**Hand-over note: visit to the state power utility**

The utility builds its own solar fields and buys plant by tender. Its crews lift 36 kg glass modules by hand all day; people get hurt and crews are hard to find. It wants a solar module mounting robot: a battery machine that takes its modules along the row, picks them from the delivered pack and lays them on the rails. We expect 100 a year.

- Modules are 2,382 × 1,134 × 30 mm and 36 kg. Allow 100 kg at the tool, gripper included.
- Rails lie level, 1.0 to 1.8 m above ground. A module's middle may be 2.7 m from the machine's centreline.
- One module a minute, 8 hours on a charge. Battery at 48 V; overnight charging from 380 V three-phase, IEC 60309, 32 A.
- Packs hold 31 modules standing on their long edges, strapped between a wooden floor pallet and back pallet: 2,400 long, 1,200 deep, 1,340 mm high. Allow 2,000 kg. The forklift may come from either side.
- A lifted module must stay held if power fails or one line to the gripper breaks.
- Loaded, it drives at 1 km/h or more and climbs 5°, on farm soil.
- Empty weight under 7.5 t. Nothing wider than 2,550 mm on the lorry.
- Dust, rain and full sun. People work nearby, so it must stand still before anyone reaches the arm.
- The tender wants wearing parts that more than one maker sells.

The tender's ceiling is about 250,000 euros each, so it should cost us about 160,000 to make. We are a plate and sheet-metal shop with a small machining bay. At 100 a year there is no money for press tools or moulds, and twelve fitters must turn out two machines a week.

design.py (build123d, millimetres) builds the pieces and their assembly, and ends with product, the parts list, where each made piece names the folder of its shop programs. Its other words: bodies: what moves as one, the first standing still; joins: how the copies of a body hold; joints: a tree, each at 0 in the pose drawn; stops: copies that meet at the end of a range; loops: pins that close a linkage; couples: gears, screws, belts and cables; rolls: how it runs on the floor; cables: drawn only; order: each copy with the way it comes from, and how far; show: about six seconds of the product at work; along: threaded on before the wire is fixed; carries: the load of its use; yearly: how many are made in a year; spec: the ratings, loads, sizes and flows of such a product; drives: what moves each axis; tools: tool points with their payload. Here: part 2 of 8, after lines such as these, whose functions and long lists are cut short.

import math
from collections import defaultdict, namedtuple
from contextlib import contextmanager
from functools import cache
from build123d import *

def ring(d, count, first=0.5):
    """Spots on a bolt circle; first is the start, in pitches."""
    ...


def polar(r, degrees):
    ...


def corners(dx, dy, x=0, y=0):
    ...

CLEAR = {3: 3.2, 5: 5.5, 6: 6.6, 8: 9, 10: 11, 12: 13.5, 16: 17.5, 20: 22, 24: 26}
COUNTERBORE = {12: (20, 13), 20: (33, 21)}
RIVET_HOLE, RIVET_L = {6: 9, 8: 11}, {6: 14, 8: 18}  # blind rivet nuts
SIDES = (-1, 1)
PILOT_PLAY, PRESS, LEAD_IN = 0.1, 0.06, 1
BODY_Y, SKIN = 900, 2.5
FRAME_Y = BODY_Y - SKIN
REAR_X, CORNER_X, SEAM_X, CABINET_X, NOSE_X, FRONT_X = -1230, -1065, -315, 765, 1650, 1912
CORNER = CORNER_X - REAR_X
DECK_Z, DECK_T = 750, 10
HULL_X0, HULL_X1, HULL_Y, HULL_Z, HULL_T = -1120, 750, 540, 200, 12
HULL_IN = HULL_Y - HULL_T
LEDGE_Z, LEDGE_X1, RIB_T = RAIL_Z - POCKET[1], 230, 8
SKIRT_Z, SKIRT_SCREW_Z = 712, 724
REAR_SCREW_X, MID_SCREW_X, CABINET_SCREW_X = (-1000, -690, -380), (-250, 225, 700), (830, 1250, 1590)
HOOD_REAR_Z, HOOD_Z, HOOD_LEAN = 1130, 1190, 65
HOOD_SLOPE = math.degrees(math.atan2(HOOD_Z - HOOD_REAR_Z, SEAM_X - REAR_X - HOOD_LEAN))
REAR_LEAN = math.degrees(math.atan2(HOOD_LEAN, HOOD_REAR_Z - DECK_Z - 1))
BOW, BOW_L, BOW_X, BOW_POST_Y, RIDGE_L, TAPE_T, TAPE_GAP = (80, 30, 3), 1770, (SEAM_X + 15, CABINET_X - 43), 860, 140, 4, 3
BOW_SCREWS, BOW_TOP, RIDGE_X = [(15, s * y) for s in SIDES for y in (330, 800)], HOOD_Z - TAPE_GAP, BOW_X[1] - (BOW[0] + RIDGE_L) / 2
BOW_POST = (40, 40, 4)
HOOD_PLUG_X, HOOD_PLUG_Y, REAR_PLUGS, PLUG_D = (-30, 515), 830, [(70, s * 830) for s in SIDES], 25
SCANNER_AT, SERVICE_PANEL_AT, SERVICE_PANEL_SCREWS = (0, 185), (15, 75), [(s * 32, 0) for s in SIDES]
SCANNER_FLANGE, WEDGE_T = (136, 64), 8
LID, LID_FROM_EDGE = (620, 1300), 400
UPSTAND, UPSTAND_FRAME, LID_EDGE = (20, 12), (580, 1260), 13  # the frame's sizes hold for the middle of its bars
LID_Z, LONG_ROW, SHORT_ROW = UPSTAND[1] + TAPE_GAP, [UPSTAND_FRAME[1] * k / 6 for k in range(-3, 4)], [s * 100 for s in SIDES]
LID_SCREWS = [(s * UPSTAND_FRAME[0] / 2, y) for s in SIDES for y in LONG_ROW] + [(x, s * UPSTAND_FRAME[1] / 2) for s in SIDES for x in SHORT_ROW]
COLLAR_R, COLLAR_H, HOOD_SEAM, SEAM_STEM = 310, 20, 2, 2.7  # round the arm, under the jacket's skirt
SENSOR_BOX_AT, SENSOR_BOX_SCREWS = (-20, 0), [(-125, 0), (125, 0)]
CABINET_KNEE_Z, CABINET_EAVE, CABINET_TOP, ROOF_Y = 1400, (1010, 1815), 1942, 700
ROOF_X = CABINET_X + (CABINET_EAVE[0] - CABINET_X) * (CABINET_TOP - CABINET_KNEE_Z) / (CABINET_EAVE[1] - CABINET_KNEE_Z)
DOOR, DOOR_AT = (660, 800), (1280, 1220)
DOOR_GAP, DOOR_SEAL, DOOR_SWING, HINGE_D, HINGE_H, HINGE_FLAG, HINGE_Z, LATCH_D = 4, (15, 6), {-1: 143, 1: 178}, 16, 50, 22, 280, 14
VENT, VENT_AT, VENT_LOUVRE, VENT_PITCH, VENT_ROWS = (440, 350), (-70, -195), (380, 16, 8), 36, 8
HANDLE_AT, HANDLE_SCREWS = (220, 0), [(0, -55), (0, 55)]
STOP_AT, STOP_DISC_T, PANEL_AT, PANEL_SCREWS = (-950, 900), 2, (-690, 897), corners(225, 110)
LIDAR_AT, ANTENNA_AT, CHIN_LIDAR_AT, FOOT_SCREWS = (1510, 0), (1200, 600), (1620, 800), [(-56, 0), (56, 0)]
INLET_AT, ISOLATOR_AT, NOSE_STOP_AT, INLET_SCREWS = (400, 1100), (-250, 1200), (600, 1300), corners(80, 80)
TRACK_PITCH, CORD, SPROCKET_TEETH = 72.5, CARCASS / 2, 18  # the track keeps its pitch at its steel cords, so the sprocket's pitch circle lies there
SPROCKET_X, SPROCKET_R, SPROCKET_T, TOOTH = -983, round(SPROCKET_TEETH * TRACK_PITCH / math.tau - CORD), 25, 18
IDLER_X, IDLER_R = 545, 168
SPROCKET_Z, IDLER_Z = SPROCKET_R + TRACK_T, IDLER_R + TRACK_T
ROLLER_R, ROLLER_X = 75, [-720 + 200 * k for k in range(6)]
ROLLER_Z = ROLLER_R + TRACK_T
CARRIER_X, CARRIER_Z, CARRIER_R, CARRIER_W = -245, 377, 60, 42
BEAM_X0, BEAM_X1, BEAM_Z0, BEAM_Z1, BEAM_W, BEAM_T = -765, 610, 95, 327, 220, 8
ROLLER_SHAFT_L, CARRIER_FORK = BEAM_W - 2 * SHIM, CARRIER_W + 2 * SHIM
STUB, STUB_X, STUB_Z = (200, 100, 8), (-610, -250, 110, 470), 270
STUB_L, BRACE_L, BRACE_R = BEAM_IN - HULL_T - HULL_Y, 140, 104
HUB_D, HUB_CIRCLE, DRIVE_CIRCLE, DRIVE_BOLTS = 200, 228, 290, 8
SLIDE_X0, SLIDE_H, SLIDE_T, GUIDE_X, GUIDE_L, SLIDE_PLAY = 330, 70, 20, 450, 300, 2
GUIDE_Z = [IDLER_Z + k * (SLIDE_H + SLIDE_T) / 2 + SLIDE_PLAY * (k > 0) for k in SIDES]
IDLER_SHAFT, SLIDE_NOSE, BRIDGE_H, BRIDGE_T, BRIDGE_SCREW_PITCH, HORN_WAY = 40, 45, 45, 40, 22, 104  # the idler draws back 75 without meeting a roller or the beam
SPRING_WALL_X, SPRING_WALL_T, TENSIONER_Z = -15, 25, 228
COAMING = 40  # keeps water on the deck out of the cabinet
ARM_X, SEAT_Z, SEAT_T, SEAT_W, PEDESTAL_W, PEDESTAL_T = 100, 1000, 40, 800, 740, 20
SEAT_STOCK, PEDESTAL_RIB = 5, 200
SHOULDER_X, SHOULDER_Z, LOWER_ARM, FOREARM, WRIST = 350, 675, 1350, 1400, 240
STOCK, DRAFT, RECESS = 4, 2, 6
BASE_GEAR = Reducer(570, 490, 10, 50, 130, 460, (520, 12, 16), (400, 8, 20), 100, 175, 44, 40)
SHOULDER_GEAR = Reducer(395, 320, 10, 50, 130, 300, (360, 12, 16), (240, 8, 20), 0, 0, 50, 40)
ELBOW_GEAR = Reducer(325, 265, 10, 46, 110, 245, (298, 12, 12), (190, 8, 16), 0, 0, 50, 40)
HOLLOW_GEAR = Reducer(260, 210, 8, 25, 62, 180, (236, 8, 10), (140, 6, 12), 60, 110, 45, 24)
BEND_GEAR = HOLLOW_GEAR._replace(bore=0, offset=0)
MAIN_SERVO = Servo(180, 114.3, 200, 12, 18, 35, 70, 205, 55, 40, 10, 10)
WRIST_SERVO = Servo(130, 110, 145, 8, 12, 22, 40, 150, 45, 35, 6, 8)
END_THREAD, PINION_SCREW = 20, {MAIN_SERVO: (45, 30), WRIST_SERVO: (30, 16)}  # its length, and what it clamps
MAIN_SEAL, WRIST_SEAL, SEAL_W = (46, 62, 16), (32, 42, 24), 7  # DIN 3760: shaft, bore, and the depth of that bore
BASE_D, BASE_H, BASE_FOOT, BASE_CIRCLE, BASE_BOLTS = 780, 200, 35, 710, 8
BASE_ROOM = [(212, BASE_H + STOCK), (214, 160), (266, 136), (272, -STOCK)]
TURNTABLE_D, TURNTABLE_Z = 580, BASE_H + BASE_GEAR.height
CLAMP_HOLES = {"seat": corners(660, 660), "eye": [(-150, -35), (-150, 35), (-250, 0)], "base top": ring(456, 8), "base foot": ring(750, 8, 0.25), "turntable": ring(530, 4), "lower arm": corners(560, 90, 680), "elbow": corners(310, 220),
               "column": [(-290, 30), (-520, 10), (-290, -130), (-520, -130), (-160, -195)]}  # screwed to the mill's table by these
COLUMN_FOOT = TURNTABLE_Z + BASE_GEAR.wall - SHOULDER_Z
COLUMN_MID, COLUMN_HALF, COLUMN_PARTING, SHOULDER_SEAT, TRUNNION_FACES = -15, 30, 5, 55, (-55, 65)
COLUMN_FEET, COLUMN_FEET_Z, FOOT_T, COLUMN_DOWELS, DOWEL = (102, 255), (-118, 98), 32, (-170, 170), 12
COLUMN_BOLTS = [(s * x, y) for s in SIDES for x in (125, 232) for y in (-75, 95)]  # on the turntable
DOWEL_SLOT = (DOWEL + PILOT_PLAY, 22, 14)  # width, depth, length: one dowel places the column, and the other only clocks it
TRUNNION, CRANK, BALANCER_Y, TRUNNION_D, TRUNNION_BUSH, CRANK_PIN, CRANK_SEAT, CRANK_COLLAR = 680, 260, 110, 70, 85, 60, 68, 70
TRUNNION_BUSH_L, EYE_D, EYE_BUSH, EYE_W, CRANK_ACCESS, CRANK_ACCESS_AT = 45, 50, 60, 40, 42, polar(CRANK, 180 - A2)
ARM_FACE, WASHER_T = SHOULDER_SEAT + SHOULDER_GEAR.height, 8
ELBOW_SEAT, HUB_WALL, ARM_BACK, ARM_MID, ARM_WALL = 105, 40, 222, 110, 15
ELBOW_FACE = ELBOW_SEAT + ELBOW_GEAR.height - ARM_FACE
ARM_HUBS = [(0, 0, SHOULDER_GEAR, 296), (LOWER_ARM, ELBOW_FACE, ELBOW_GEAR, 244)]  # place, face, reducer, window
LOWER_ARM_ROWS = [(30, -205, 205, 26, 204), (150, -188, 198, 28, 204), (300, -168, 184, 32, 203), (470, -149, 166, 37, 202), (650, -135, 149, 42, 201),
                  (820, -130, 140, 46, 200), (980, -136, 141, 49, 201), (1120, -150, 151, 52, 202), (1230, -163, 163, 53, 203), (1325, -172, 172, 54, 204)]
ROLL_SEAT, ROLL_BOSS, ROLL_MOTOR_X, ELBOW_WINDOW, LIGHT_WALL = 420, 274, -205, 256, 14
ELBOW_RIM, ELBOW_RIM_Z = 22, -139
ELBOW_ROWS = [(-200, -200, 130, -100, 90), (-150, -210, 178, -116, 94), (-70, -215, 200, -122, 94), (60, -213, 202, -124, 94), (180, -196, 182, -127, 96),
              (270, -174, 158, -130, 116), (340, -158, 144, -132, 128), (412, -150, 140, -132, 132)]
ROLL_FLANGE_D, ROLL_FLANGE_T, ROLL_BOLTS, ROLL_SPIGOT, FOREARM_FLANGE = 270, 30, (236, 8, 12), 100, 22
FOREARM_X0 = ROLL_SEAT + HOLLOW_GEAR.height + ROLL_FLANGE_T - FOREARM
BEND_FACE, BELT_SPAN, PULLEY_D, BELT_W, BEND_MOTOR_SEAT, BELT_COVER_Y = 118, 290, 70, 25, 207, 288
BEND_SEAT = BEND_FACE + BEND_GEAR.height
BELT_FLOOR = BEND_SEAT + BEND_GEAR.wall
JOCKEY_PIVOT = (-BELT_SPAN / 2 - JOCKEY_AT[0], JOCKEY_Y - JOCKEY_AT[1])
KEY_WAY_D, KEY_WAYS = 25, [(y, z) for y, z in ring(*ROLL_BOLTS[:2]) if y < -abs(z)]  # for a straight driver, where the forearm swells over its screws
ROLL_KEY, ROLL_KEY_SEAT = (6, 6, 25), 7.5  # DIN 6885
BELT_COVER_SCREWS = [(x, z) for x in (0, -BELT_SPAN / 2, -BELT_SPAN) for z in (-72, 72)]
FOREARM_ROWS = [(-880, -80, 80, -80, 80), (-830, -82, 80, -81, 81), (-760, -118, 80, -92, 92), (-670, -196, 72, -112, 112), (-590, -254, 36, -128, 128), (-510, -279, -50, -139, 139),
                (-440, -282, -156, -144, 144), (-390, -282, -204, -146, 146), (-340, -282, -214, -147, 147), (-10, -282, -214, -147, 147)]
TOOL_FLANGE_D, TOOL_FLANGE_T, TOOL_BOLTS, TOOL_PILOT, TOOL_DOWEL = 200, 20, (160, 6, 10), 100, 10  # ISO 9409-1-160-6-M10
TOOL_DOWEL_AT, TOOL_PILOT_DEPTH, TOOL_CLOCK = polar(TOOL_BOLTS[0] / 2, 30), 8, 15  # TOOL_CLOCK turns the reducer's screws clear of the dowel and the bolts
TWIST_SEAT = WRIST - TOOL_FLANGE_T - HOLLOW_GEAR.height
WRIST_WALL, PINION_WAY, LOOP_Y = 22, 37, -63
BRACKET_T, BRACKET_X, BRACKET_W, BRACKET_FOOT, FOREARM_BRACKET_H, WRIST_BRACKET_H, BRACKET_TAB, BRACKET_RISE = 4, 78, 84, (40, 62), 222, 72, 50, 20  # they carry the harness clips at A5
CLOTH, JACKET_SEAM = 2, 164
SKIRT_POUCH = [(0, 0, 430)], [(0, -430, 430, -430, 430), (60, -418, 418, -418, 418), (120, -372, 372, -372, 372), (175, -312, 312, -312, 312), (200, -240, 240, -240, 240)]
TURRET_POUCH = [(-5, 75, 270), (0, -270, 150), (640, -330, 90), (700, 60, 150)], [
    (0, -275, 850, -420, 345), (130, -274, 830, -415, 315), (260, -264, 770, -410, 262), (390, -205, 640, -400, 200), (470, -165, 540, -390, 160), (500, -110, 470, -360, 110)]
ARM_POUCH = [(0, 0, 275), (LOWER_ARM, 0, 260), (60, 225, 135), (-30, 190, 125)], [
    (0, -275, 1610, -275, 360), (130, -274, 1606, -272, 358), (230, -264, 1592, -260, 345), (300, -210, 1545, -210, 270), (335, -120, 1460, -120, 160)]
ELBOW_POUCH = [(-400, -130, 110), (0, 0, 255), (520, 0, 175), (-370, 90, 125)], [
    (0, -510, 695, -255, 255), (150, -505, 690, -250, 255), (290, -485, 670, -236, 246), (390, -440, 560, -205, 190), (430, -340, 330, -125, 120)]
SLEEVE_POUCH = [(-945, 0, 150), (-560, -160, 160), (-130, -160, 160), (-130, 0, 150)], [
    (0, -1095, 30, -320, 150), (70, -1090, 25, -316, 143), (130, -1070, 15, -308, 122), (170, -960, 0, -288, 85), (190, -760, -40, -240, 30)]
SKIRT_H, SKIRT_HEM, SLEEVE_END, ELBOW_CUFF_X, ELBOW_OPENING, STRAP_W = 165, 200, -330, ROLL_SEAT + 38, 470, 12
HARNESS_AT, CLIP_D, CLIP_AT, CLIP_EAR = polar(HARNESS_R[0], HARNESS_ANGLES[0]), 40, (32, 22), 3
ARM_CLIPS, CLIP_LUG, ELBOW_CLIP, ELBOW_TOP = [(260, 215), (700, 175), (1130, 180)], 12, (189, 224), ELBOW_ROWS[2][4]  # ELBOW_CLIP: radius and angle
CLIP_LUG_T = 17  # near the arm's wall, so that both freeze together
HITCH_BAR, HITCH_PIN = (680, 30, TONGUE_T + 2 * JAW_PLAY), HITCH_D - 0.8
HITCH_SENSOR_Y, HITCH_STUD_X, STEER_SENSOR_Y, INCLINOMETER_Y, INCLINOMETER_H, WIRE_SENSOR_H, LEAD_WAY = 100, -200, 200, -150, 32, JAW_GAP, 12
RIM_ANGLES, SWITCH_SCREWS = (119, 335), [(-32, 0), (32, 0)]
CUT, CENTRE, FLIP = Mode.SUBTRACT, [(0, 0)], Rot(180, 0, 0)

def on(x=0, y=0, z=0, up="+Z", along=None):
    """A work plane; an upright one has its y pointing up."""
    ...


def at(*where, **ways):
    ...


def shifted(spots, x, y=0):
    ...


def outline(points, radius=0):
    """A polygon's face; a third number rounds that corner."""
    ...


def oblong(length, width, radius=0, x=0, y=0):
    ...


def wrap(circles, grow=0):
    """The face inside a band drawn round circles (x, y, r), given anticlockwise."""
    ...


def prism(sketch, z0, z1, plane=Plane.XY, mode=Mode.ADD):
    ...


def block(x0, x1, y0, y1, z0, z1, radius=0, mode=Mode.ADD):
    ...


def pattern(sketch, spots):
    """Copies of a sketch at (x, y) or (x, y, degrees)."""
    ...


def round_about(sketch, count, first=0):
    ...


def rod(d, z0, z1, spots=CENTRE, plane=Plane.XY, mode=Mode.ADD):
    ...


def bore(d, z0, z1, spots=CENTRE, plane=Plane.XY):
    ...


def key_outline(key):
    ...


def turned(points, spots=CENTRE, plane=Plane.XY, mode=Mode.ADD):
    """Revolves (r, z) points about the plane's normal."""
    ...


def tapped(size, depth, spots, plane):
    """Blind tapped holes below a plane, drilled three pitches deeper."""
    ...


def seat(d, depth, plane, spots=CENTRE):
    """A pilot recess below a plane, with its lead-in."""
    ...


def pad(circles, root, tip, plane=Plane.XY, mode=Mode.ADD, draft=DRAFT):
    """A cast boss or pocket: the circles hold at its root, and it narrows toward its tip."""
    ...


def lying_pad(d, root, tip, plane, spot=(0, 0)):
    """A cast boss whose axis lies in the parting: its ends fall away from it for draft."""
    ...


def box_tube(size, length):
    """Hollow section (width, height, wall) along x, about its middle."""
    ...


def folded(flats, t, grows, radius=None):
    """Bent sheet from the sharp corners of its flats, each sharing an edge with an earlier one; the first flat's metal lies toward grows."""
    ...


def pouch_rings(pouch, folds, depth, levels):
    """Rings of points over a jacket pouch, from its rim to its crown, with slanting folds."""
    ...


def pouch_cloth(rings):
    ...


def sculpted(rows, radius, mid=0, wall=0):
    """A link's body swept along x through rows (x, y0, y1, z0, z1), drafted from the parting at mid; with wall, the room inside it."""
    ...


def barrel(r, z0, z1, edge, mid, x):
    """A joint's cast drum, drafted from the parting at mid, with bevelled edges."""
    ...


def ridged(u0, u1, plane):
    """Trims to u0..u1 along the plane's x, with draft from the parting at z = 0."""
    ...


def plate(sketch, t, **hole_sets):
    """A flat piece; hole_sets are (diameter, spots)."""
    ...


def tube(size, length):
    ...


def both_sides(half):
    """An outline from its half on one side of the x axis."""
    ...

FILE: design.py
def make_hitch_bar():
    face = on(HITCH_SENSOR_Y, HITCH_BAR[1] / 2, up="+Y")
    with BuildPart() as part:
        Box(*HITCH_BAR)
        tapped(6, 12, SWITCH_SCREWS, face)
        bore(LEAD_WAY, -HITCH_BAR[1], 0, plane=face)
    return part.part


def make_pedestal_wall():
    height = SEAT_Z - SEAT_T - DECK_Z
    return plate(oblong(PEDESTAL_W - PEDESTAL_T, height) - oblong(260, 110, 50), PEDESTAL_T)


def make_pedestal_rib():
    """Takes the arm's tilting moment from the deck to the hull's sides."""
    return plate(oblong(2 * HULL_IN, PEDESTAL_RIB), HULL_T)


def seat_outline():
    return oblong(SEAT_W, SEAT_W, 40) - wrap([(0, 0, 150)])


def make_arm_seat():
    """Milled flat after welding."""
    top = SEAT_T + SEAT_STOCK
    with BuildPart() as part:
        prism(seat_outline(), 0, top)
        bore(BASE_D + 10, SEAT_T, top)
        bore(24, 0, SEAT_T, ring(BASE_CIRCLE, BASE_BOLTS))
        bore(CLEAR[8], 0, top, CLAMP_HOLES["seat"])
    return part.part


# Track frames

def make_track_stub():
    return tube(STUB, STUB_L)


def make_drive_brace():
    return plate(oblong(BRACE_L, STUB_L), HULL_T)


def make_drive_plate():
    with BuildPart() as part:
        prism(outline([(SPROCKET_X, BEAM_Z0), (BEAM_X1, BEAM_Z0, 30), (BEAM_X1, BEAM_Z1 + BEAM_T), (SPROCKET_X, BEAM_Z1 + BEAM_T)]), 0, HULL_T)
        rod(DRIVE_CIRCLE + 44, 0, HULL_T, [(SPROCKET_X, SPROCKET_Z)])
        bore(HUB_D + 0.6, 0, HULL_T, [(SPROCKET_X, SPROCKET_Z)])
        bore(12, 0, HULL_T, shifted(ring(DRIVE_CIRCLE, DRIVE_BOLTS), SPROCKET_X, SPROCKET_Z))
        bore(CLEAR[16], 0, HULL_T, [(x, ROLLER_Z) for x in ROLLER_X])
    return part.part


def strip(points, x0, x1):
    """Flats of a section (y, z) that runs along x."""
    return [[(x0, *a), (x1, *a), (x1, *b), (x0, *b)] for a, b in zip(points, points[1:])]


REFLECTOR_AT, REFLECTOR_SCREWS = (-385, 258), [(x, 0) for x in (-360, 0, 360)]


@cache
def make_right_track_beam():
    with BuildPart() as part:
        folded(strip([(-BEAM_W / 2, BEAM_Z0), (-BEAM_W / 2, BEAM_Z1 - 42), (42 - BEAM_W / 2, BEAM_Z1), (BEAM_W / 2, BEAM_Z1)], BEAM_X0, BEAM_X1), BEAM_T, "-Y")
        block(SLIDE_X0, BEAM_X1 + 20, -HORN_WAY / 2, HORN_WAY / 2, BEAM_Z1 - 40, BEAM_Z1 + 20, 10, CUT)
        prism(oblong(2 * CARRIER_R, CARRIER_FORK, x=CARRIER_X), BEAM_Z1, BEAM_Z1 + BEAM_T, mode=CUT)
        prism(pattern(oblong(160, 12, 5), [(IDLER_X - 40, z) for z in GUIDE_Z]), 0, BEAM_W, Plane.XZ, CUT)  # the guide bars are welded through these
        bore(CLEAR[16], 0, BEAM_W, [(x, ROLLER_Z) for x in ROLLER_X], Plane.XZ)
        bore(6, 0, BEAM_W, shifted(REFLECTOR_SCREWS, *REFLECTOR_AT), Plane.XZ)
        prism(oblong(130, 36, 17, -195, 150), 0, BEAM_W, Plane.XZ, CUT)
        bore(40, 0, BEAM_W, [(SPRING_WALL_X + 45, TENSIONER_Z)], Plane.XZ)  # grease gun's way
    return part.part


def make_left_track_beam():
    return mirrored(make_right_track_beam())


def make_reflector_bar():
    return plate(oblong(750, 28, 3), SKIN, screws=(CLEAR[6], REFLECTOR_SCREWS))


def make_guide_bar():
    with BuildPart() as part:
        Box(GUIDE_L, SLIDE_T, SLIDE_T)
    return part.part


def make_spring_wall():
    top = BEAM_Z1 - TENSIONER_Z
    return plate(outline([(-BEAM_W / 2, -50), (BEAM_W / 2, -50), (BEAM_W / 2, top - 50), (35, top), (-35, top), (-BEAM_W / 2, top - 50)]), SPRING_WALL_T, spigot=(30.6, CENTRE))


def make_carrier_lug():
    foot = BEAM_Z1 + BEAM_T - CARRIER_Z
    return plate(outline([(-45, foot), (45, foot), (20, 13, 8), (-20, 13, 8)]), RIB_T, bolt=(CLEAR[12], CENTRE))


SLIDE_HEEL = SLIDE_X0 + BRIDGE_T - IDLER_X


def slide_outline():
    return outline(both_sides([(SLIDE_HEEL, -SLIDE_H / 2), (SLIDE_NOSE, -SLIDE_H / 2, 5)]))


def make_idler_slide():
    """The shaft lies in its bore, and its heel bears on the bridge."""
    with BuildPart() as part:
        prism(slide_outline(), 0, SLIDE_T)
        seat(IDLER_SHAFT, SLIDE_T, on(z=SLIDE_T))
        bore(10, 0, SLIDE_NOSE, [(0, SLIDE_T / 2)], Plane.YZ)
        tapped(10, 24, [(IDLER_Z - TENSIONER_Z + s * BRIDGE_SCREW_PITCH / 2, SLIDE_T / 2) for s in SIDES], on(SLIDE_HEEL, up="-X"))
    return part.part


YOKE_W = BEAM_W - 2 * SLIDE_T - SLIDE_PLAY
BRIDGE_SCREWS = corners(YOKE_W + SLIDE_T, BRIDGE_SCREW_PITCH)


def make_yoke_bridge():
    with BuildPart() as part:
        Box(YOKE_W + 2 * SLIDE_T, BRIDGE_H, BRIDGE_T)
        bore(20, -BRIDGE_T, BRIDGE_T)
        bore(CLEAR[10], -BRIDGE_T, BRIDGE_T, BRIDGE_SCREWS)
    return part.part


def make_track_sprocket():
    tooth = outline([(SPROCKET_R - 5, -15), (SPROCKET_R + TOOTH, -8, 4), (SPROCKET_R + TOOTH, 8, 4), (SPROCKET_R - 5, 15)])
    with BuildPart() as part:
        rod(2 * SPROCKET_R - 0.4, 0, SPROCKET_T)
        prism(round_about(tooth, SPROCKET_TEETH), 0, SPROCKET_T)
        bore(HUB_D + 0.6, 0, SPROCKET_T)
        bore(CLEAR[12], 0, SPROCKET_T, ring(HUB_CIRCLE, DRIVE_BOLTS))
    return part.part


# Body panels

def hood_edge(s):
    """Top edge of the rear hood on one side, from the back to the seam."""
    rear = REAR_X + HOOD_LEAN
    height = lambda x: HOOD_REAR_Z + (x - rear) * math.tan(math.radians(HOOD_SLOPE))
    return [(rear, s * (FRAME_Y - CORNER + HOOD_LEAN), HOOD_REAR_Z), *[(x, s * FRAME_Y, height(x)) for x in (CORNER_X, SEAM_X - 2)]]


LID_PLANE = Plane(Pos(REAR_X + HOOD_LEAN, 0, HOOD_REAR_Z) * Rot(0, -HOOD_SLOPE, 0) * Pos(LID_FROM_EDGE, 0, SKIN))
REAR_PLANE = Plane(Pos(REAR_X, 0, DECK_Z + 1) * Rot(0, REAR_LEAN, 0) * at(-SKIN, up="-X"))


@cache
def hood_side():
    rear, corner, seam = hood_edge(-1)
    foot = (CORNER_X, -FRAME_Y, SKIRT_Z)
    with BuildPart() as part:
        folded([[foot, (seam[0], -FRAME_Y, SKIRT_Z), seam, corner], [foot, corner, rear, (REAR_X, CORNER - FRAME_Y, DECK_Z + 1), (REAR_X, CORNER - FRAME_Y, SKIRT_Z)]], SKIN, "-Y")
        bore(CLEAR[6], FRAME_Y, BODY_Y, [(x, SKIRT_SCREW_Z) for x in REAR_SCREW_X], Plane.XZ)
        bore(22.4, FRAME_Y, BODY_Y, [STOP_AT], Plane.XZ)
    return part.part


def make_right_hood_side():
    with BuildPart() as part:
        add(hood_side())
        prism(oblong(200, 100, 5, *PANEL_AT), FRAME_Y, BODY_Y, Plane.XZ, CUT)
        bore(RIVET_HOLE[6], FRAME_Y, BODY_Y, shifted(PANEL_SCREWS, *PANEL_AT), Plane.XZ)
    return part.part


def make_left_hood_side():
    return mirrored(hood_side())


def make_hood_top():
    right, left = hood_edge(-1), hood_edge(1)
    with BuildPart() as part:
        folded([right + left[::-1], [right[0], left[0], (REAR_X, FRAME_Y - CORNER, DECK_Z + 1), (REAR_X, CORNER - FRAME_Y, DECK_Z + 1)]], SKIN, "+Z")
        prism(oblong(LID[0] - 80, LID[1] - 80, 30), -SKIN, 0, LID_PLANE, CUT)
        bore(PLUG_D, -SKIN, 0, REAR_PLUGS, LID_PLANE)
        prism(oblong(86, 52, 5, *SCANNER_AT) + oblong(40, 100, 5, *SERVICE_PANEL_AT), -SKIN, 0, REAR_PLANE, CUT)
        bore(CLEAR[8], -SKIN, 0, shifted(FOOT_SCREWS, *SCANNER_AT), REAR_PLANE)
        bore(RIVET_HOLE[6], -SKIN, 0, shifted(SERVICE_PANEL_SCREWS, *SERVICE_PANEL_AT), REAR_PLANE)
    return part.part


def upstand(length, row):
    with BuildPart() as part:
        Box(length, *UPSTAND)
        bore(6, -UPSTAND[1], UPSTAND[1], [(x, 0) for x in row])
    return part.part


def make_long_upstand():
    return upstand(UPSTAND_FRAME[1] + UPSTAND[0], LONG_ROW)


def make_short_upstand():
    return upstand(UPSTAND_FRAME[0] - UPSTAND[0], SHORT_ROW)


def make_service_lid():
    """Its edges are turned down over the upstand."""
    a, b, d, c = [Vector(spot) for spot in corners(*LID)]
    flats = [[a, b, c, d]]
    for p, q in ((a, b), (b, c), (c, d), (d, a)):
        relief = (q - p).normalized() * 2 * SKIN
        flats.append([p, q, q - relief - (0, 0, 0.1), q - relief - (0, 0, LID_EDGE), p + relief - (0, 0, LID_EDGE), p + relief - (0, 0, 0.1)])
    with BuildPart() as part:
        folded(flats, SKIN, "+Z")
        bore(CLEAR[6], 0, SKIN, LID_SCREWS)
        bore(RIVET_HOLE[6], 0, SKIN, shifted(SENSOR_BOX_SCREWS, *SENSOR_BOX_AT))
        bore(20, 0, SKIN, [SENSOR_BOX_AT])
    return part.part


def make_scanner_wedge():
    """One outside the leaning wall sets the scanner level; one inside, upside down, seats its nuts."""
    (length, width), rise = SCANNER_FLANGE, SCANNER_FLANGE[1] / 2 * math.tan(math.radians(REAR_LEAN))
    with BuildPart() as part:
        prism(outline([(-width / 2, 0), (width / 2, 0), (width / 2, WEDGE_T + rise), (-width / 2, WEDGE_T - rise)]), -length, length, Plane.YZ)
        prism(oblong(length, width, 10) - oblong(84, 50, 5), 0, 2 * WEDGE_T, mode=Mode.INTERSECT)
        bore(CLEAR[6], 0, 2 * WEDGE_T, FOOT_SCREWS)
    return part.part


def make_right_middle_hood():
    """Draws out sideways from under the jacket's skirt, which lays the arm's bolts and a vacuum tank open."""
    with BuildPart() as part:
        folded(strip([(-FRAME_Y, SKIRT_Z), (-FRAME_Y, HOOD_Z), (-HOOD_SEAM / 2, HOOD_Z)], SEAM_X, CABINET_X - SKIN - 1), SKIN, "-Y")
        bore(2 * COLLAR_R, HOOD_Z, HOOD_Z + SKIN, [(ARM_X, 0)])
        bore(PLUG_D, HOOD_Z, HOOD_Z + SKIN, [(x, -HOOD_PLUG_Y) for x in HOOD_PLUG_X])
        bore(CLEAR[6], HOOD_Z, HOOD_Z + SKIN, [spot for x in BOW_X for spot in shifted(BOW_SCREWS, x)])
        bore(CLEAR[6], -BODY_Y, BODY_Y, [(x, SKIRT_SCREW_Z) for x in MID_SCREW_X], Plane.XZ)
    return part.part


def make_left_middle_hood():
    return mirrored(make_right_middle_hood())


COLLAR_START = math.degrees(math.asin(HOOD_SEAM / 2 / COLLAR_R))
SEAM_LENGTHS = [reach - COLLAR_R - SKIN for reach in (ARM_X - SEAM_X, CABINET_X - SKIN - 1 - ARM_X)]


def make_hood_collar():
    with BuildPart() as part:
        with BuildSketch(Plane.XZ.rotated((0, 0, COLLAR_START))):
            add(oblong(SKIN, COLLAR_H, x=COLLAR_R + SKIN / 2))
        revolve(axis=Axis.Z, revolution_arc=180 - 2 * COLLAR_START)
    return part.part


def make_hood_bow():
    with BuildPart() as part:
        box_tube(BOW, BOW_L)
        bore(RIVET_HOLE[6], 0, BOW[1], [(y, -x) for x, y in BOW_SCREWS])
    return part.part


def make_hood_ridge():
    return tube(BOW, RIDGE_L)


def make_hood_post():
    return tube(BOW_POST, BOW_TOP - BOW[1] - DECK_Z)


def cabinet_corners(s):
    """Knee, eave and ridge at the back, and eave and ridge at the front, on one side."""
    y = s * FRAME_Y
    return (CABINET_X, y, CABINET_KNEE_Z), (CABINET_EAVE[0], y, CABINET_EAVE[1]), (ROOF_X, s * ROOF_Y, CABINET_TOP), (NOSE_X, y, CABINET_EAVE[1]), (FRONT_X, s * ROOF_Y, CABINET_TOP)


@cache
def make_right_cabinet_side():
    knee, eave, ridge, nose, peak = cabinet_corners(-1)
    foot = (NOSE_X, -FRAME_Y, SKIRT_Z)
    with BuildPart() as part:
        folded([[(CABINET_X, -FRAME_Y, SKIRT_Z), foot, nose, eave, knee], [eave, nose, (FRONT_X - 2, -ROOF_Y, CABINET_TOP), ridge],
                [nose, foot, (FRONT_X, -ROOF_Y, SKIRT_Z), *[Vector(nose) + (Vector(peak) - Vector(nose)) * f - Vector(0, 0, 2.5) for f in (1, 0.001)]]], SKIN, "-Y")
        prism(oblong(DOOR[0] - 70, DOOR[1] - 70, 20, *DOOR_AT), FRAME_Y, BODY_Y, Plane.XZ, CUT)
        bore(CLEAR[6], FRAME_Y, BODY_Y, [(x, SKIRT_SCREW_Z) for x in CABINET_SCREW_X], Plane.XZ)
    return part.part


def make_left_cabinet_side():
    return mirrored(make_right_cabinet_side())


def make_cabinet_back():
    right, left = cabinet_corners(-1), cabinet_corners(1)
    with BuildPart() as part:
        folded([[(CABINET_X, -FRAME_Y, DECK_Z), (CABINET_X, FRAME_Y, DECK_Z), left[0], right[0]], [*right[:3], *left[2::-1]]], SKIN, "-X")
        prism(oblong(700, 140, 40, 0, DECK_Z + COAMING + 70), CABINET_X - SKIN, CABINET_X, Plane.YZ, CUT)  # cable way
    return part.part


def make_cabinet_roof():
    right, left = cabinet_corners(-1), cabinet_corners(1)
    with BuildPart() as part:
        folded([[right[2], right[4], left[4], left[2]], [right[4], left[4], (FRONT_X, ROOF_Y, SKIRT_Z), (FRONT_X, -ROOF_Y, SKIRT_Z)]], SKIN, "+Z")
        for spot in (LIDAR_AT, ANTENNA_AT):
            bore(20, CABINET_TOP, CABINET_TOP + SKIN, [spot])
            bore(RIVET_HOLE[6], CABINET_TOP, CABINET_TOP + SKIN, shifted(FOOT_SCREWS, *spot))
        for spot in (INLET_AT, ISOLATOR_AT):
            bore(60, FRONT_X, FRONT_X + SKIN, [spot], Plane.YZ)
            bore(RIVET_HOLE[6], FRONT_X, FRONT_X + SKIN, shifted(INLET_SCREWS, *spot), Plane.YZ)
        bore(22.4, FRONT_X, FRONT_X + SKIN, [(s * NOSE_STOP_AT[0], NOSE_STOP_AT[1]) for s in SIDES], Plane.YZ)
    return part.part


def make_cabinet_door():
    return plate(oblong(*DOOR, 12) - oblong(VENT[0] - 30, VENT[1] - 30, 8, *VENT_AT), SKIN, latch=(LATCH_D + 2, [HANDLE_AT]), handle=(RIVET_HOLE[6], shifted(HANDLE_SCREWS, *HANDLE_AT)))


def louvres(size, spots, t):
    """Punched hoods, open toward -y."""
    l, w, h = size
    a, b, c, d = [(x, y, 0) for x, y in corners(l, w)]
    e, f = [(s * (l / 2 - h), -w / 2, h) for s in SIDES]
    hood = Solid(Shell([Face(Wire.make_polygon(flat)) for flat in ((a, b, d, c), (a, c, f, e), (b, e, f, d), (a, e, b), (c, d, f))]))
    add([Pos(x, y, t) * hood for x, y in spots])
    add([Pos(x, y, 0) * hood for x, y in spots], mode=CUT)


VENT_T, VENT_LOUVRES = 1.5, [(0, VENT_PITCH * (k - (VENT_ROWS - 1) / 2)) for k in range(VENT_ROWS)]


def make_door_vent():
    with BuildPart() as part:
        prism(oblong(*VENT), 0, VENT_T)
        louvres(VENT_LOUVRE, VENT_LOUVRES, VENT_T)
    return part.part


# Arm castings. Each *_casting gives the outside as cast, with its stock; each *_core the room inside, with its prints.

@cache
def base_casting():
    top, neck = BASE_ROOM[0][1], BASE_GEAR.d / 2 + 3
    with BuildPart() as part:
        turned([(BASE_D / 2, -STOCK), (BASE_D / 2 - 2, BASE_FOOT + 3), (neck + 18, BASE_FOOT + 3), (neck + 8, BASE_FOOT + 14), (neck, top), *BASE_ROOM])
        for x, y in ring(2, BASE_BOLTS, 0):
            spoke = Plane((0, 0, 0), x_dir=(x, y, 0), z_dir=(0, 0, 1))
            loft([spoke.offset(BASE_FOOT) * oblong(100, 26, 0, 330), spoke.offset(top - 25) * oblong(12, 17, 0, 281)], ruled=True)
    return part.part


def make_arm_base():
    top = on(z=BASE_H)
    circle, count, size = BASE_GEAR.case_bolts
    with BuildPart() as part:
        add(base_casting())
        rod(BASE_D + 10, 0, BASE_H, mode=Mode.INTERSECT)
        seat(BASE_GEAR.pilot, BASE_GEAR.spigot + 1, top)
        tapped(size, 34, ring(circle, count), top)
        bore(CLEAR[24], 0, BASE_FOOT, ring(BASE_CIRCLE, BASE_BOLTS))
        bore(CLEAR[8], 0, BASE_H, CLAMP_HOLES["base top"] + CLAMP_HOLES["base foot"])
        bore(50, BASE_FOOT, BASE_FOOT + 10, ring(BASE_CIRCLE, BASE_BOLTS))
    return part.part


def case_seat(gear, plane, depth):
    """Pilot and tapped holes for a reducer's case."""
    circle, count, size = gear.case_bolts
    seat(gear.pilot, gear.spigot + 1, plane)
    tapped(size, depth, ring(circle, count), plane)


def output_seat(gear, plane, wall):
    """Pilot and screw holes for a reducer's output; the plane lies on that output and looks away from it."""
    circle, count, size = gear.out_bolts
    seat(gear.out, RECESS, Plane(plane.offset(-RECESS).location * FLIP))
    bore(CLEAR[size], 0, wall, ring(circle, count), plane)


def motor_seat(servo, plane, wall, depth=None, way=None):
    seat(servo.pilot, 6, plane)
    bore(way or servo.shaft + 15, -wall, 0, plane=plane)
    tapped(servo.bolt, depth, ring(servo.circle, 4), plane) if depth else bore(servo.bolt, -wall, 0, ring(servo.circle, 4), plane)
    if servo is MAIN_SERVO:
        seat(MAIN_SEAL[1], MAIN_SEAL[2] - 6, plane.offset(-6))


def make_turntable():
    """The floor of the turning frame, apart from its column so that the mill reaches the motor's seat"""
    wall, (circle, count, size) = BASE_GEAR.wall, BASE_GEAR.out_bolts
    head, sunk = COUNTERBORE[size]
    with BuildPart() as part:
        rod(TURNTABLE_D, -RECESS, wall)
        bore(BASE_GEAR.bore, -RECESS, wall)
        output_seat(BASE_GEAR, Plane.XY, wall)
        bore(CLEAR[8], -RECESS, wall, CLAMP_HOLES["turntable"])
        bore(head, wall - sunk, wall, ring(circle, count))
        motor_seat(MAIN_SERVO, on(0, BASE_GEAR.offset, wall), wall, 25)
        bore(20, -RECESS, wall, COLUMN_BOLTS)
        bore(DOWEL, 0, wall, [(COLUMN_DOWELS[0], -COLUMN_MID)])
        prism(pattern(key_outline(DOWEL_SLOT), [(COLUMN_DOWELS[1], -COLUMN_MID)]), wall - DOWEL_SLOT[1], wall, mode=CUT)
    return part.part


@cache
def column_casting():
    rim = [(0, 0, 218), (-TRUNNION, 0, 72), (-SHOULDER_X - 205, COLUMN_FOOT + 34, 40), (-SHOULDER_X + 210, COLUMN_FOOT + 34, 40)]
    front, back = COLUMN_MID + COLUMN_HALF, COLUMN_MID - COLUMN_HALF
    with BuildPart() as part:
        pad(rim, COLUMN_PARTING, front)
        pad(rim, COLUMN_PARTING, back)
        pad([(0, 0, 208)], front, SHOULDER_SEAT + STOCK)
        pad([(-TRUNNION, 0, 66)], front, TRUNNION_FACES[1] + STOCK)
        pad([(-TRUNNION, 0, 66)], back, TRUNNION_FACES[0] - STOCK)
        for s in SIDES:
            x0, x1 = sorted(s * x - SHOULDER_X for x in COLUMN_FEET)
            low, high = COLUMN_FOOT - 2, COLUMN_FOOT + FOOT_T - 1
            for tip in COLUMN_FEET_Z:
                pad([(x0 + 4, low, 4), (x1 - 4, low, 4), (x1 - 4, high, 4), (x0 + 4, high, 4)], COLUMN_PARTING, tip, draft=1.2)
        pad([(0, 0, 155)], back, SHOULDER_SEAT - SHOULDER_GEAR.wall - STOCK, mode=CUT, draft=5)
        pad([(-255, 100, 28), (-560, 32, 25), (-560, -15, 25), (-255, 5, 28)], back, front - 25, mode=CUT, draft=5)
        pad([(-250, -130, 28), (-565, -100, 25), (-530, -160, 25), (-215, -160, 25)], back, front - 25, mode=CUT, draft=5)
        for face in (TRUNNION_FACES[1] + STOCK, TRUNNION_FACES[0] - STOCK):
            pad([(-SHOULDER_X, COLUMN_FOOT + 20, 70)], COLUMN_PARTING, face, mode=CUT, draft=-DRAFT)  # arch for the cables that rise through A1
            pad([(-TRUNNION, 0, TRUNNION_BUSH / 2 - 6)], COLUMN_PARTING, face, mode=CUT, draft=-DRAFT)
    return part.part


def make_column():
    foot = on(-SHOULDER_X, COLUMN_FOOT, COLUMN_MID, "-Y")
    back, front = TRUNNION_FACES
    motor = on(z=SHOULDER_SEAT - SHOULDER_GEAR.wall, up="-Z")
    with BuildPart() as part:
        add(column_casting())
        prism(oblong(700, 300), 0, 20, foot, CUT)
        bore(430, SHOULDER_SEAT, SHOULDER_SEAT + 10)
        case_seat(SHOULDER_GEAR, on(z=SHOULDER_SEAT), 34)
        bore(250, 0, 10, plane=motor)
        motor_seat(MAIN_SERVO, motor, SHOULDER_GEAR.wall, 25)
        for z0, z1, d in ((front, front + 10, 140), (back - 10, back, 140)):
            bore(d, z0, z1, [(-TRUNNION, 0)])
        for z, up in ((front, "+Z"), (back, "-Z")):
            seat(TRUNNION_BUSH, TRUNNION_BUSH_L, on(-TRUNNION, 0, z, up))
        bore(CRANK_ACCESS, back, front, [CRANK_ACCESS_AT])  # for the crank pin's screw
        bore(CLEAR[8], back - 10, front, CLAMP_HOLES["column"])
        bolts = [(x, -y - COLUMN_MID) for x, y in COLUMN_BOLTS]
        bore(CLEAR[20], -FOOT_T, 0, bolts, foot)
        bore(COUNTERBORE[20][0], -FOOT_T - 6, -FOOT_T, bolts, foot)
        bore(DOWEL, -22, 0, [(x, 0) for x in COLUMN_DOWELS], foot)
    return part.part

@cache
def lower_arm_casting():
    with BuildPart() as part:
        sculpted(LOWER_ARM_ROWS, 55, ARM_MID)
        for x, face, gear, window in ARM_HUBS:
            barrel(gear.d / 2 + 23, face + 12, ARM_BACK - 8, 32, ARM_MID, x)
            pad([(x, 0, gear.out / 2 + 24)], face + 20, face - RECESS - STOCK)
            pad([(x, 0, window / 2 + 32)], ARM_BACK - 15, ARM_BACK + STOCK)
        for tip in (-RECESS - STOCK, ARM_MID + 12):
            pad([(0, 150, 85), (0, CRANK, 55)], ARM_MID, tip)
        for x, y in ARM_CLIPS:
            for tip in (CLIP_LUG - CLIP_LUG_T, CLIP_LUG):
                pad([(x, y - 40, 24), (x, y, 15)], ARM_MID, ARM_MID + tip)
        pad([(0, CRANK, CRANK_PIN / 2 - 3)], -RECESS - STOCK, CRANK_SEAT - 8, mode=CUT)
        for x, face, gear, _ in ARM_HUBS:
            pad([(x, 0, gear.out_bolts[0] / 2 - 28)], face - RECESS - STOCK, face + HUB_WALL - 12, mode=CUT, draft=10)
    return part.part


@cache
def lower_arm_core():
    with BuildPart() as part:
        sculpted(LOWER_ARM_ROWS, 55, ARM_MID, ARM_WALL)
        for x, face, gear, window in ARM_HUBS:
            barrel(gear.d / 2 + 23 - ARM_WALL, face + HUB_WALL + STOCK, ARM_BACK - 26, 24, ARM_MID, x)
            pad([(x, 0, gear.out / 2 + 10)], face - 10, face + HUB_WALL + STOCK, mode=CUT)
            pad([(x, 0, window / 2 + 3)], ARM_MID + 30, ARM_BACK + 60)
    return part.part


def make_lower_arm():
    with BuildPart() as part:
        add(lower_arm_casting())
        add(lower_arm_core(), mode=CUT)
        block(-250, 250, -250, 350, -20, -RECESS, mode=CUT)
        bore(320, 0, ELBOW_FACE - RECESS, [(LOWER_ARM, 0)])
        for x, face, gear, window in ARM_HUBS:
            bore(window + 90, ARM_BACK, ARM_BACK + 10, [(x, 0)])
            output_seat(gear, on(x, 0, face), HUB_WALL)
            bore(CLEAR[gear.out_bolts[2]] + 11, face + HUB_WALL, face + HUB_WALL + 10, shifted(ring(*gear.out_bolts[:2]), x))
            tapped(6, 14, ring(window + 34, 6), on(x, 0, ARM_BACK))
        bore(CLEAR[8], 0, ARM_BACK, CLAMP_HOLES["lower arm"])
        bore(8, ARM_MID + CLIP_LUG - CLIP_LUG_T, ARM_MID + CLIP_LUG, ARM_CLIPS)
        bore(70, ARM_MID - 4, ARM_MID + 30, [(0, CRANK + 45)])  # where the gate is milled off
        seat(CRANK_PIN, CRANK_SEAT + 2, on(0, CRANK, -RECESS, "-Z"))
    return part.part


def hub_cover(window):
    with BuildPart() as part:
        rod(window + 62, 0, SKIN)
        bore(CLEAR[6], 0, SKIN, ring(window + 34, 6))
    return part.part


def make_shoulder_cover():
    return hub_cover(ARM_HUBS[0][3])


def make_elbow_cover():
    return hub_cover(ARM_HUBS[1][3])


@cache
def elbow_casting():
    with BuildPart() as part:
        sculpted(ELBOW_ROWS, 62)
        ridged(ROLL_MOTOR_X + 8, ROLL_SEAT - 12, Plane.XZ)
        pad([(0, 0, 172)], 20, ELBOW_SEAT + STOCK)
        pad([(0, 0, ELBOW_WINDOW / 2 + ELBOW_RIM)], -100, ELBOW_RIM_Z)
        lying_pad(ROLL_BOSS, 350, ROLL_SEAT, Plane.YZ)
        rod(ROLL_BOSS, ROLL_SEAT - 10, ROLL_SEAT + STOCK, plane=Plane.YZ)
        lying_pad(172, -165, ROLL_MOTOR_X - 5, Plane.YZ, (-HOLLOW_GEAR.offset, 0))
    return part.part


@cache
def elbow_core():
    with BuildPart() as part:
        sculpted(ELBOW_ROWS, 62, wall=LIGHT_WALL)
        ridged(ROLL_MOTOR_X + 35, ROLL_SEAT - HOLLOW_GEAR.wall, Plane.XZ)
        pad([(0, 0, 166)], ELBOW_SEAT + 20, ELBOW_SEAT - ELBOW_GEAR.wall - STOCK, mode=CUT)
        pad([(0, 0, ELBOW_WINDOW / 2 + 3)], -50, -190)
        lying_pad(HOLLOW_GEAR.bore, 350, ROLL_SEAT + 30, Plane.YZ)
        rod(ROLL_BOSS, ROLL_SEAT + STOCK, ROLL_SEAT + 30, plane=Plane.YZ)
        lying_pad(ROLL_BOSS, ROLL_SEAT + 20, ROLL_SEAT + 60, Plane.YZ)
    return part.part


def make_elbow_housing():
    front, rear = on(ROLL_SEAT, up="+X"), on(ROLL_MOTOR_X, -HOLLOW_GEAR.offset, up="-X")
    motor = on(z=ELBOW_SEAT - ELBOW_GEAR.wall, up="-Z")
    with BuildPart() as part:
        add(elbow_casting())
        add(elbow_core(), mode=CUT)
        for d, plane in ((346, on(z=ELBOW_SEAT)), (300, front), (200, rear), (244, motor)):
            bore(d, 0, 12, plane=plane)
        case_seat(ELBOW_GEAR, on(z=ELBOW_SEAT), 28)
        bore(CLEAR[8], -130, 100, CLAMP_HOLES["elbow"])
        bore(8, ELBOW_TOP - 30, ELBOW_TOP + 1, [polar(*ELBOW_CLIP)])
        motor_seat(MAIN_SERVO, motor, ELBOW_GEAR.wall, 25)
        case_seat(HOLLOW_GEAR, front, 24)
        bore(PINION_WAY, -HOLLOW_GEAR.wall - 2, 0, [(-HOLLOW_GEAR.offset, 0)], front)
        seat(*WRIST_SEAL[1:], front, [(-HOLLOW_GEAR.offset, 0)])
        motor_seat(WRIST_SERVO, rear, 37, 20, 40)
    return part.part


BELT_WINDOW = [(0, 0, 55), (-BELT_SPAN, 0, 55)]


@cache
def forearm_casting():
    with BuildPart() as part:
        sculpted(FOREARM_ROWS, 27)
        lying_pad(298, BELT_COVER_Y - 5, BEND_MOTOR_SEAT + 6, Plane.XZ)
        lying_pad(ROLL_FLANGE_D, FOREARM_X0 - 5.5, FOREARM_X0 + FOREARM_FLANGE + 5.5, Plane.YZ)
        lying_pad(272, 240, BEND_SEAT - 6, Plane.XZ)
        lying_pad(176, 240, BEND_MOTOR_SEAT - 5, Plane.XZ, (-BELT_SPAN, 0))
        prism(wrap(BELT_WINDOW, 32), 250, BELT_COVER_Y, Plane.XZ)
    return part.part


@cache
def forearm_core():
    with BuildPart() as part:
        sculpted(FOREARM_ROWS[:7], 27, wall=LIGHT_WALL)
        ridged(FOREARM_X0 + 30, -445, Plane.XZ)
        lying_pad(80, FOREARM_X0 - 60, -400, Plane.YZ)
        lying_pad(84, 0, -110, Plane.XZ, (-595, 0))
        prism(wrap([(0, 0, 128), (-370, 0, 115)]), BELT_FLOOR + 8, BELT_FLOOR + 39, Plane.XZ)
        prism(wrap(BELT_WINDOW), BELT_FLOOR, BELT_COVER_Y, Plane.XZ)
        prism(wrap(BELT_WINDOW, 32), BELT_COVER_Y, BELT_COVER_Y + 50, Plane.XZ)
        ridged(-BELT_COVER_Y - 48, 200, Plane.YZ)
    return part.part


def make_forearm():
    rear, gear, motor, cover = on(FOREARM_X0, up="-X"), on(y=-BEND_SEAT, up="+Y"), on(-BELT_SPAN, -BEND_MOTOR_SEAT, up="+Y"), on(y=-BELT_COVER_Y, up="-Y")
    with BuildPart() as part:
        add(forearm_casting())
        add(forearm_core(), mode=CUT)
        for d, plane in ((290, rear), (290, gear), (180, motor)):
            bore(d, 0, 25, plane=plane)
        prism(wrap([(0, 0, 145)]) - wrap([(0, 0, 105)]), -FOREARM_FLANGE - 10, -FOREARM_FLANGE, rear, CUT)
        seat(ROLL_SPIGOT, RECESS, rear)
        bore(CLEAR[ROLL_BOLTS[2]], -FOREARM_FLANGE, 0, ring(*ROLL_BOLTS[:2]), rear)
        case_seat(BEND_GEAR, gear, 24)
        bore(PINION_WAY, -BEND_GEAR.wall, 0, plane=gear)
        motor_seat(WRIST_SERVO, motor, BELT_FLOOR + 8 - BEND_MOTOR_SEAT)
        bore(8, BEND_SEAT, BELT_FLOOR, [JOCKEY_PIVOT], Plane.XZ)
        bore(KEY_WAY_D, FOREARM_X0 + 40, -400, KEY_WAYS, Plane.YZ)
        tapped(6, 14, BELT_COVER_SCREWS, cover)
    return part.part


def make_belt_cover():
    with BuildPart() as part:
        prism(wrap(BELT_WINDOW, 30), 0, SKIN)
        bore(CLEAR[6], 0, SKIN, BELT_COVER_SCREWS)
    return part.part


@cache
def wrist_casting():
    """A scoop: its floor carries the A6 reducer and motor, its high side goes on the A5 output."""
    side, floor = -BEND_FACE - RECESS - 5.8, TWIST_SEAT - HOLLOW_GEAR.wall - STOCK
    rim = [(side + 40, -108, 40), (40, -78, 65), (160, -50, 45), (160, 50, 45), (40, 78, 65), (side + 40, 108, 40)]
    room = [(side + 65, -98, 25), (40, -68, 50), (158, -48, 26), (158, 48, 26), (40, 68, 50), (side + 65, 98, 25)]
    with BuildPart() as part:
        pad(rim, TWIST_SEAT + STOCK, -110, Plane.YZ, draft=1)
        pad(room, floor, -120, Plane.YZ, CUT, -1)
        prism(outline([(floor - 6, 220), (floor - 6, 0, 30), (55, -84, 40), (-130, -88), (-130, 220)]), -170, 170, mode=CUT)
        prism(wrap([(0, 0, 104), (260, 0, 205)]), -220, 140, Plane.XZ, Mode.INTERSECT)
    return part.part


def make_wrist_housing():
    front, side, motor = on(TWIST_SEAT, up="+X"), on(y=-BEND_FACE, up="+Y"), on(TWIST_SEAT - HOLLOW_GEAR.wall, HOLLOW_GEAR.offset, up="-X")
    with BuildPart() as part:
        add(wrist_casting())
        block(-150, TWIST_SEAT, -BEND_FACE - RECESS, 250, -200, 200, mode=Mode.INTERSECT)
        output_seat(BEND_GEAR, side, WRIST_WALL)
        bore(20, WRIST_WALL, 60, ring(*BEND_GEAR.out_bolts[:2]), side)
        case_seat(HOLLOW_GEAR, front, 24)
        bore(HOLLOW_GEAR.bore, -60, 0, plane=front)
        seat(*WRIST_SEAL[1:], front, [(HOLLOW_GEAR.offset, 0)])
        bore(176, 0, 12, plane=motor)
        motor_seat(WRIST_SERVO, motor, HOLLOW_GEAR.wall, 22)
    return part.part


def harness_bracket(height, tab=0):
    """Stands on a wrist motor's flange, under two of its screws; about the motor's axis."""
    (toe, wide), half, (back, rise) = BRACKET_FOOT, BRACKET_W / 2, polar(tab, BRACKET_RISE)
    edge = [(wide, BRACKET_T), (wide, 24), (half, 44), (half, height)]
    flats = [[(x, y, BRACKET_T) for x, y in both_sides([(toe, wide), (BRACKET_X, wide)])], [(BRACKET_X, s * y, z) for s in SIDES for y, z in edge[::s]]]
    flats += [[(x, s * half, z) for s in SIDES for x, z in [(BRACKET_X, height), (BRACKET_X - back, height + rise)][::s]]] * bool(tab)
    with BuildPart() as part:
        folded(flats, BRACKET_T, "-Z")
        prism(octagon(66, 66, 41), 0, BRACKET_T, mode=CUT)
        bore(CLEAR[WRIST_SERVO.bolt], 0, BRACKET_T, ring(WRIST_SERVO.circle, 4))
        bore(CLEAR[8], -BRACKET_T, 0, plane=Plane(BRACKET_CLIPS["Forearm" if tab else "Wrist"]))
    return part.part


BRACKET_CLIPS = {"Forearm": at(BRACKET_X, 0, FOREARM_BRACKET_H) * Rot(0, BRACKET_RISE, 0) * at(18 - BRACKET_TAB, -CLIP_AT[0], BRACKET_T),
                 "Wrist": at(BRACKET_X + BRACKET_T, -CLIP_AT[0], WRIST_BRACKET_H - 12, "+X", "-Z")}


def make_forearm_bracket():
    return harness_bracket(FOREARM_BRACKET_H, BRACKET_TAB)


def make_wrist_bracket():
    return harness_bracket(WRIST_BRACKET_H)


def flange_profile(d, t, middle):
    """Half section of a flange on a hollow reducer; middle closes it from its top face to the bore."""
    r, pilot = d / 2, HOLLOW_GEAR.out / 2
    return [(HOLLOW_GEAR.bore / 2, 0), (pilot, 0), (pilot, 1 - RECESS), (pilot + 1, -RECESS), (r - 1, -RECESS), (r, 1 - RECESS), (r, t - 1), (r - 1, t), *middle]


ROLL_FLANGE = flange_profile(ROLL_FLANGE_D, ROLL_FLANGE_T, [((ROLL_SPIGOT - PILOT_PLAY) / 2, ROLL_FLANGE_T), ((ROLL_SPIGOT - PILOT_PLAY) / 2, ROLL_FLANGE_T + 4),
                                                          (ROLL_SPIGOT / 2 - 1, ROLL_FLANGE_T + 5), (HOLLOW_GEAR.bore / 2, ROLL_FLANGE_T + 5)])
TOOL_FLANGE = flange_profile(TOOL_FLANGE_D, TOOL_FLANGE_T, [(TOOL_PILOT / 2 + 1, TOOL_FLANGE_T), (TOOL_PILOT / 2, TOOL_FLANGE_T - 1), (TOOL_PILOT / 2, TOOL_FLANGE_T - TOOL_PILOT_DEPTH),
                                                            (HOLLOW_GEAR.bore / 2, TOOL_FLANGE_T - TOOL_PILOT_DEPTH)])


def flange_screws(t, clock=0):
    (circle, count, size), plane = HOLLOW_GEAR.out_bolts, Plane.XY.rotated((0, 0, clock))
    bore(CLEAR[size], 0, t, ring(circle, count), plane)
    bore(COUNTERBORE[size][0], t - COUNTERBORE[size][1], t, ring(circle, count), plane)


def make_roll_flange():
    with BuildPart() as part:
        turned(ROLL_FLANGE)
        flange_screws(ROLL_FLANGE_T)
        bore(ROLL_BOLTS[2], -RECESS, ROLL_FLANGE_T, ring(*ROLL_BOLTS[:2]))
    return part.part


def make_tool_flange():
    with BuildPart() as part:
        turned(TOOL_FLANGE)
        flange_screws(TOOL_FLANGE_T, TOOL_CLOCK)
        bore(TOOL_BOLTS[2], 0, TOOL_FLANGE_T, ring(*TOOL_BOLTS[:2], 0))
        bore(TOOL_DOWEL, 0, TOOL_FLANGE_T, [TOOL_DOWEL_AT])
    return part.part


def stepped(*steps):
    """Half section of a shaft from z = 0, as (diameter, up to z), with a lead-in at each end."""
    points, z = [], 0
    for d, end in steps:
        points, z = points + [(d / 2, z), (d / 2, end)], end
    first, last = points[0][0], points[-1][0]
    return [(0, 0), (first - LEAD_IN, 0), (first, LEAD_IN), *points[1:-1], (last, z - LEAD_IN), (last - LEAD_IN, z), (0, z)]


ROLL_SHAFT_X = ROLL_MOTOR_X + WRIST_SERVO.nose + 2
ROLL_SHAFT_L = ROLL_SEAT - HOLLOW_GEAR.wall + WRIST_SERVO.nose - ROLL_SHAFT_X
ROLL_SHAFT = stepped((22.03, 30), (30, ROLL_SHAFT_L - 40), (25.01, ROLL_SHAFT_L - 32), (WRIST_SERVO.shaft, ROLL_SHAFT_L))
ROLL_KEYWAYS = [on(-ROLL_KEY_SEAT, 0, z, "-X", "+Z") for z in (15, ROLL_SHAFT_L - 16)]
CRANK_PIN_L = CRANK_SEAT + ARM_FACE - RECESS - BALANCER_Y + (EYE_W + 1) / 2
CRANK_PIN_PROFILE = stepped((CRANK_PIN + PRESS, CRANK_SEAT), (CRANK_COLLAR, CRANK_PIN_L - EYE_W - 1), (EYE_D - 0.08, CRANK_PIN_L))


def make_roll_shaft():
    with BuildPart() as part:
        turned(ROLL_SHAFT)
        tapped(WRIST_SERVO.end, END_THREAD, CENTRE, on(z=ROLL_SHAFT_L))
        for plane in ROLL_KEYWAYS:
            prism(key_outline(ROLL_KEY), 0, ROLL_KEY[1], plane, CUT)
    return part.part


def make_crank_pin():
    with BuildPart() as part:
        turned(CRANK_PIN_PROFILE)
        tapped(16, 36, CENTRE, on(z=CRANK_PIN_L))
    return part.part


def end_washer(d):
    with BuildPart() as part:
        rod(d, 0, WASHER_T)
        bore(CLEAR[16], 0, WASHER_T)
    return part.part


def make_trunnion_washer():
    return end_washer(TRUNNION_BUSH + 15)


def make_crank_washer():
    return end_washer(CRANK_COLLAR)


# Jacket

def skirt_rings():
    return pouch_rings(SKIRT_POUCH, 15, 24, 4)


def turret_rings():
    return pouch_rings(TURRET_POUCH, 19, 30, 7)


def arm_rings():
    return pouch_rings(ARM_POUCH, 28, 25, 6)


def elbow_rings():
    return pouch_rings(ELBOW_POUCH, 15, 18, 4)


def sleeve_rings():
    return pouch_rings(SLEEVE_POUCH, 13, 8, 4)


def make_jacket_skirt():
    with BuildPart() as part:
        pouch_cloth(skirt_rings())
        split(bisect_by=on(z=SKIRT_H), keep=Keep.BOTTOM)
    return part.part


def make_turret_jacket():
    with BuildPart() as part:
        pouch_cloth(turret_rings())
        split(bisect_by=on(y=COLUMN_FOOT, up="+Y"))
    return part.part


def make_turret_gusset():
    with BuildPart() as part:
        prism(wrap(TURRET_POUCH[0], 4), -CLOTH, 0)
        split(bisect_by=on(y=COLUMN_FOOT, up="+Y"))
        bore(SHOULDER_GEAR.pilot, -CLOTH, 0)
        with BuildSketch():  # slit for the balancer's pin and the harness
            SlotArc(Edge.make_three_point_arc(*[polar(CRANK, a) for a in (-52, 35, 122)]), 96)
        extrude(amount=-CLOTH, mode=CUT)
    return part.part


def make_arm_jacket():
    with BuildPart() as part:
        pouch_cloth(arm_rings())
    return part.part


def make_arm_gusset():
    with BuildPart() as part:
        prism(wrap(ARM_POUCH[0], 4), -CLOTH, 0)
        for d, spot in ((SHOULDER_GEAR.pilot + 12, (0, 0)), (ELBOW_OPENING, (LOWER_ARM, 0)), (CRANK_COLLAR, (0, CRANK)), (80, HARNESS_AT)):
            bore(d, -CLOTH, 0, [spot])
    return part.part


def make_elbow_jacket():
    with BuildPart() as part:
        pouch_cloth(elbow_rings())
        split(bisect_by=on(ELBOW_CUFF_X, up="-X"))
    return part.part


def make_elbow_gusset():
    with BuildPart() as part:
        prism(wrap(ELBOW_POUCH[0], 4), -CLOTH, 0)
        split(bisect_by=on(ELBOW_CUFF_X, up="-X"))
        bore(ELBOW_OPENING, -CLOTH, 0)
    return part.part


def make_upper_sleeve():
    with BuildPart() as part:
        pouch_cloth(sleeve_rings())
        split(bisect_by=on(FOREARM_X0, up="+X"))
        split(bisect_by=on(SLEEVE_END, up="-X"))
    return part.part


def mirrored(piece, plane=Plane.XZ):
    with BuildPart() as part:
        add(piece)
        mirror(about=plane, mode=Mode.REPLACE)
    return part.part


def make_lower_sleeve():
    return mirrored(make_upper_sleeve())
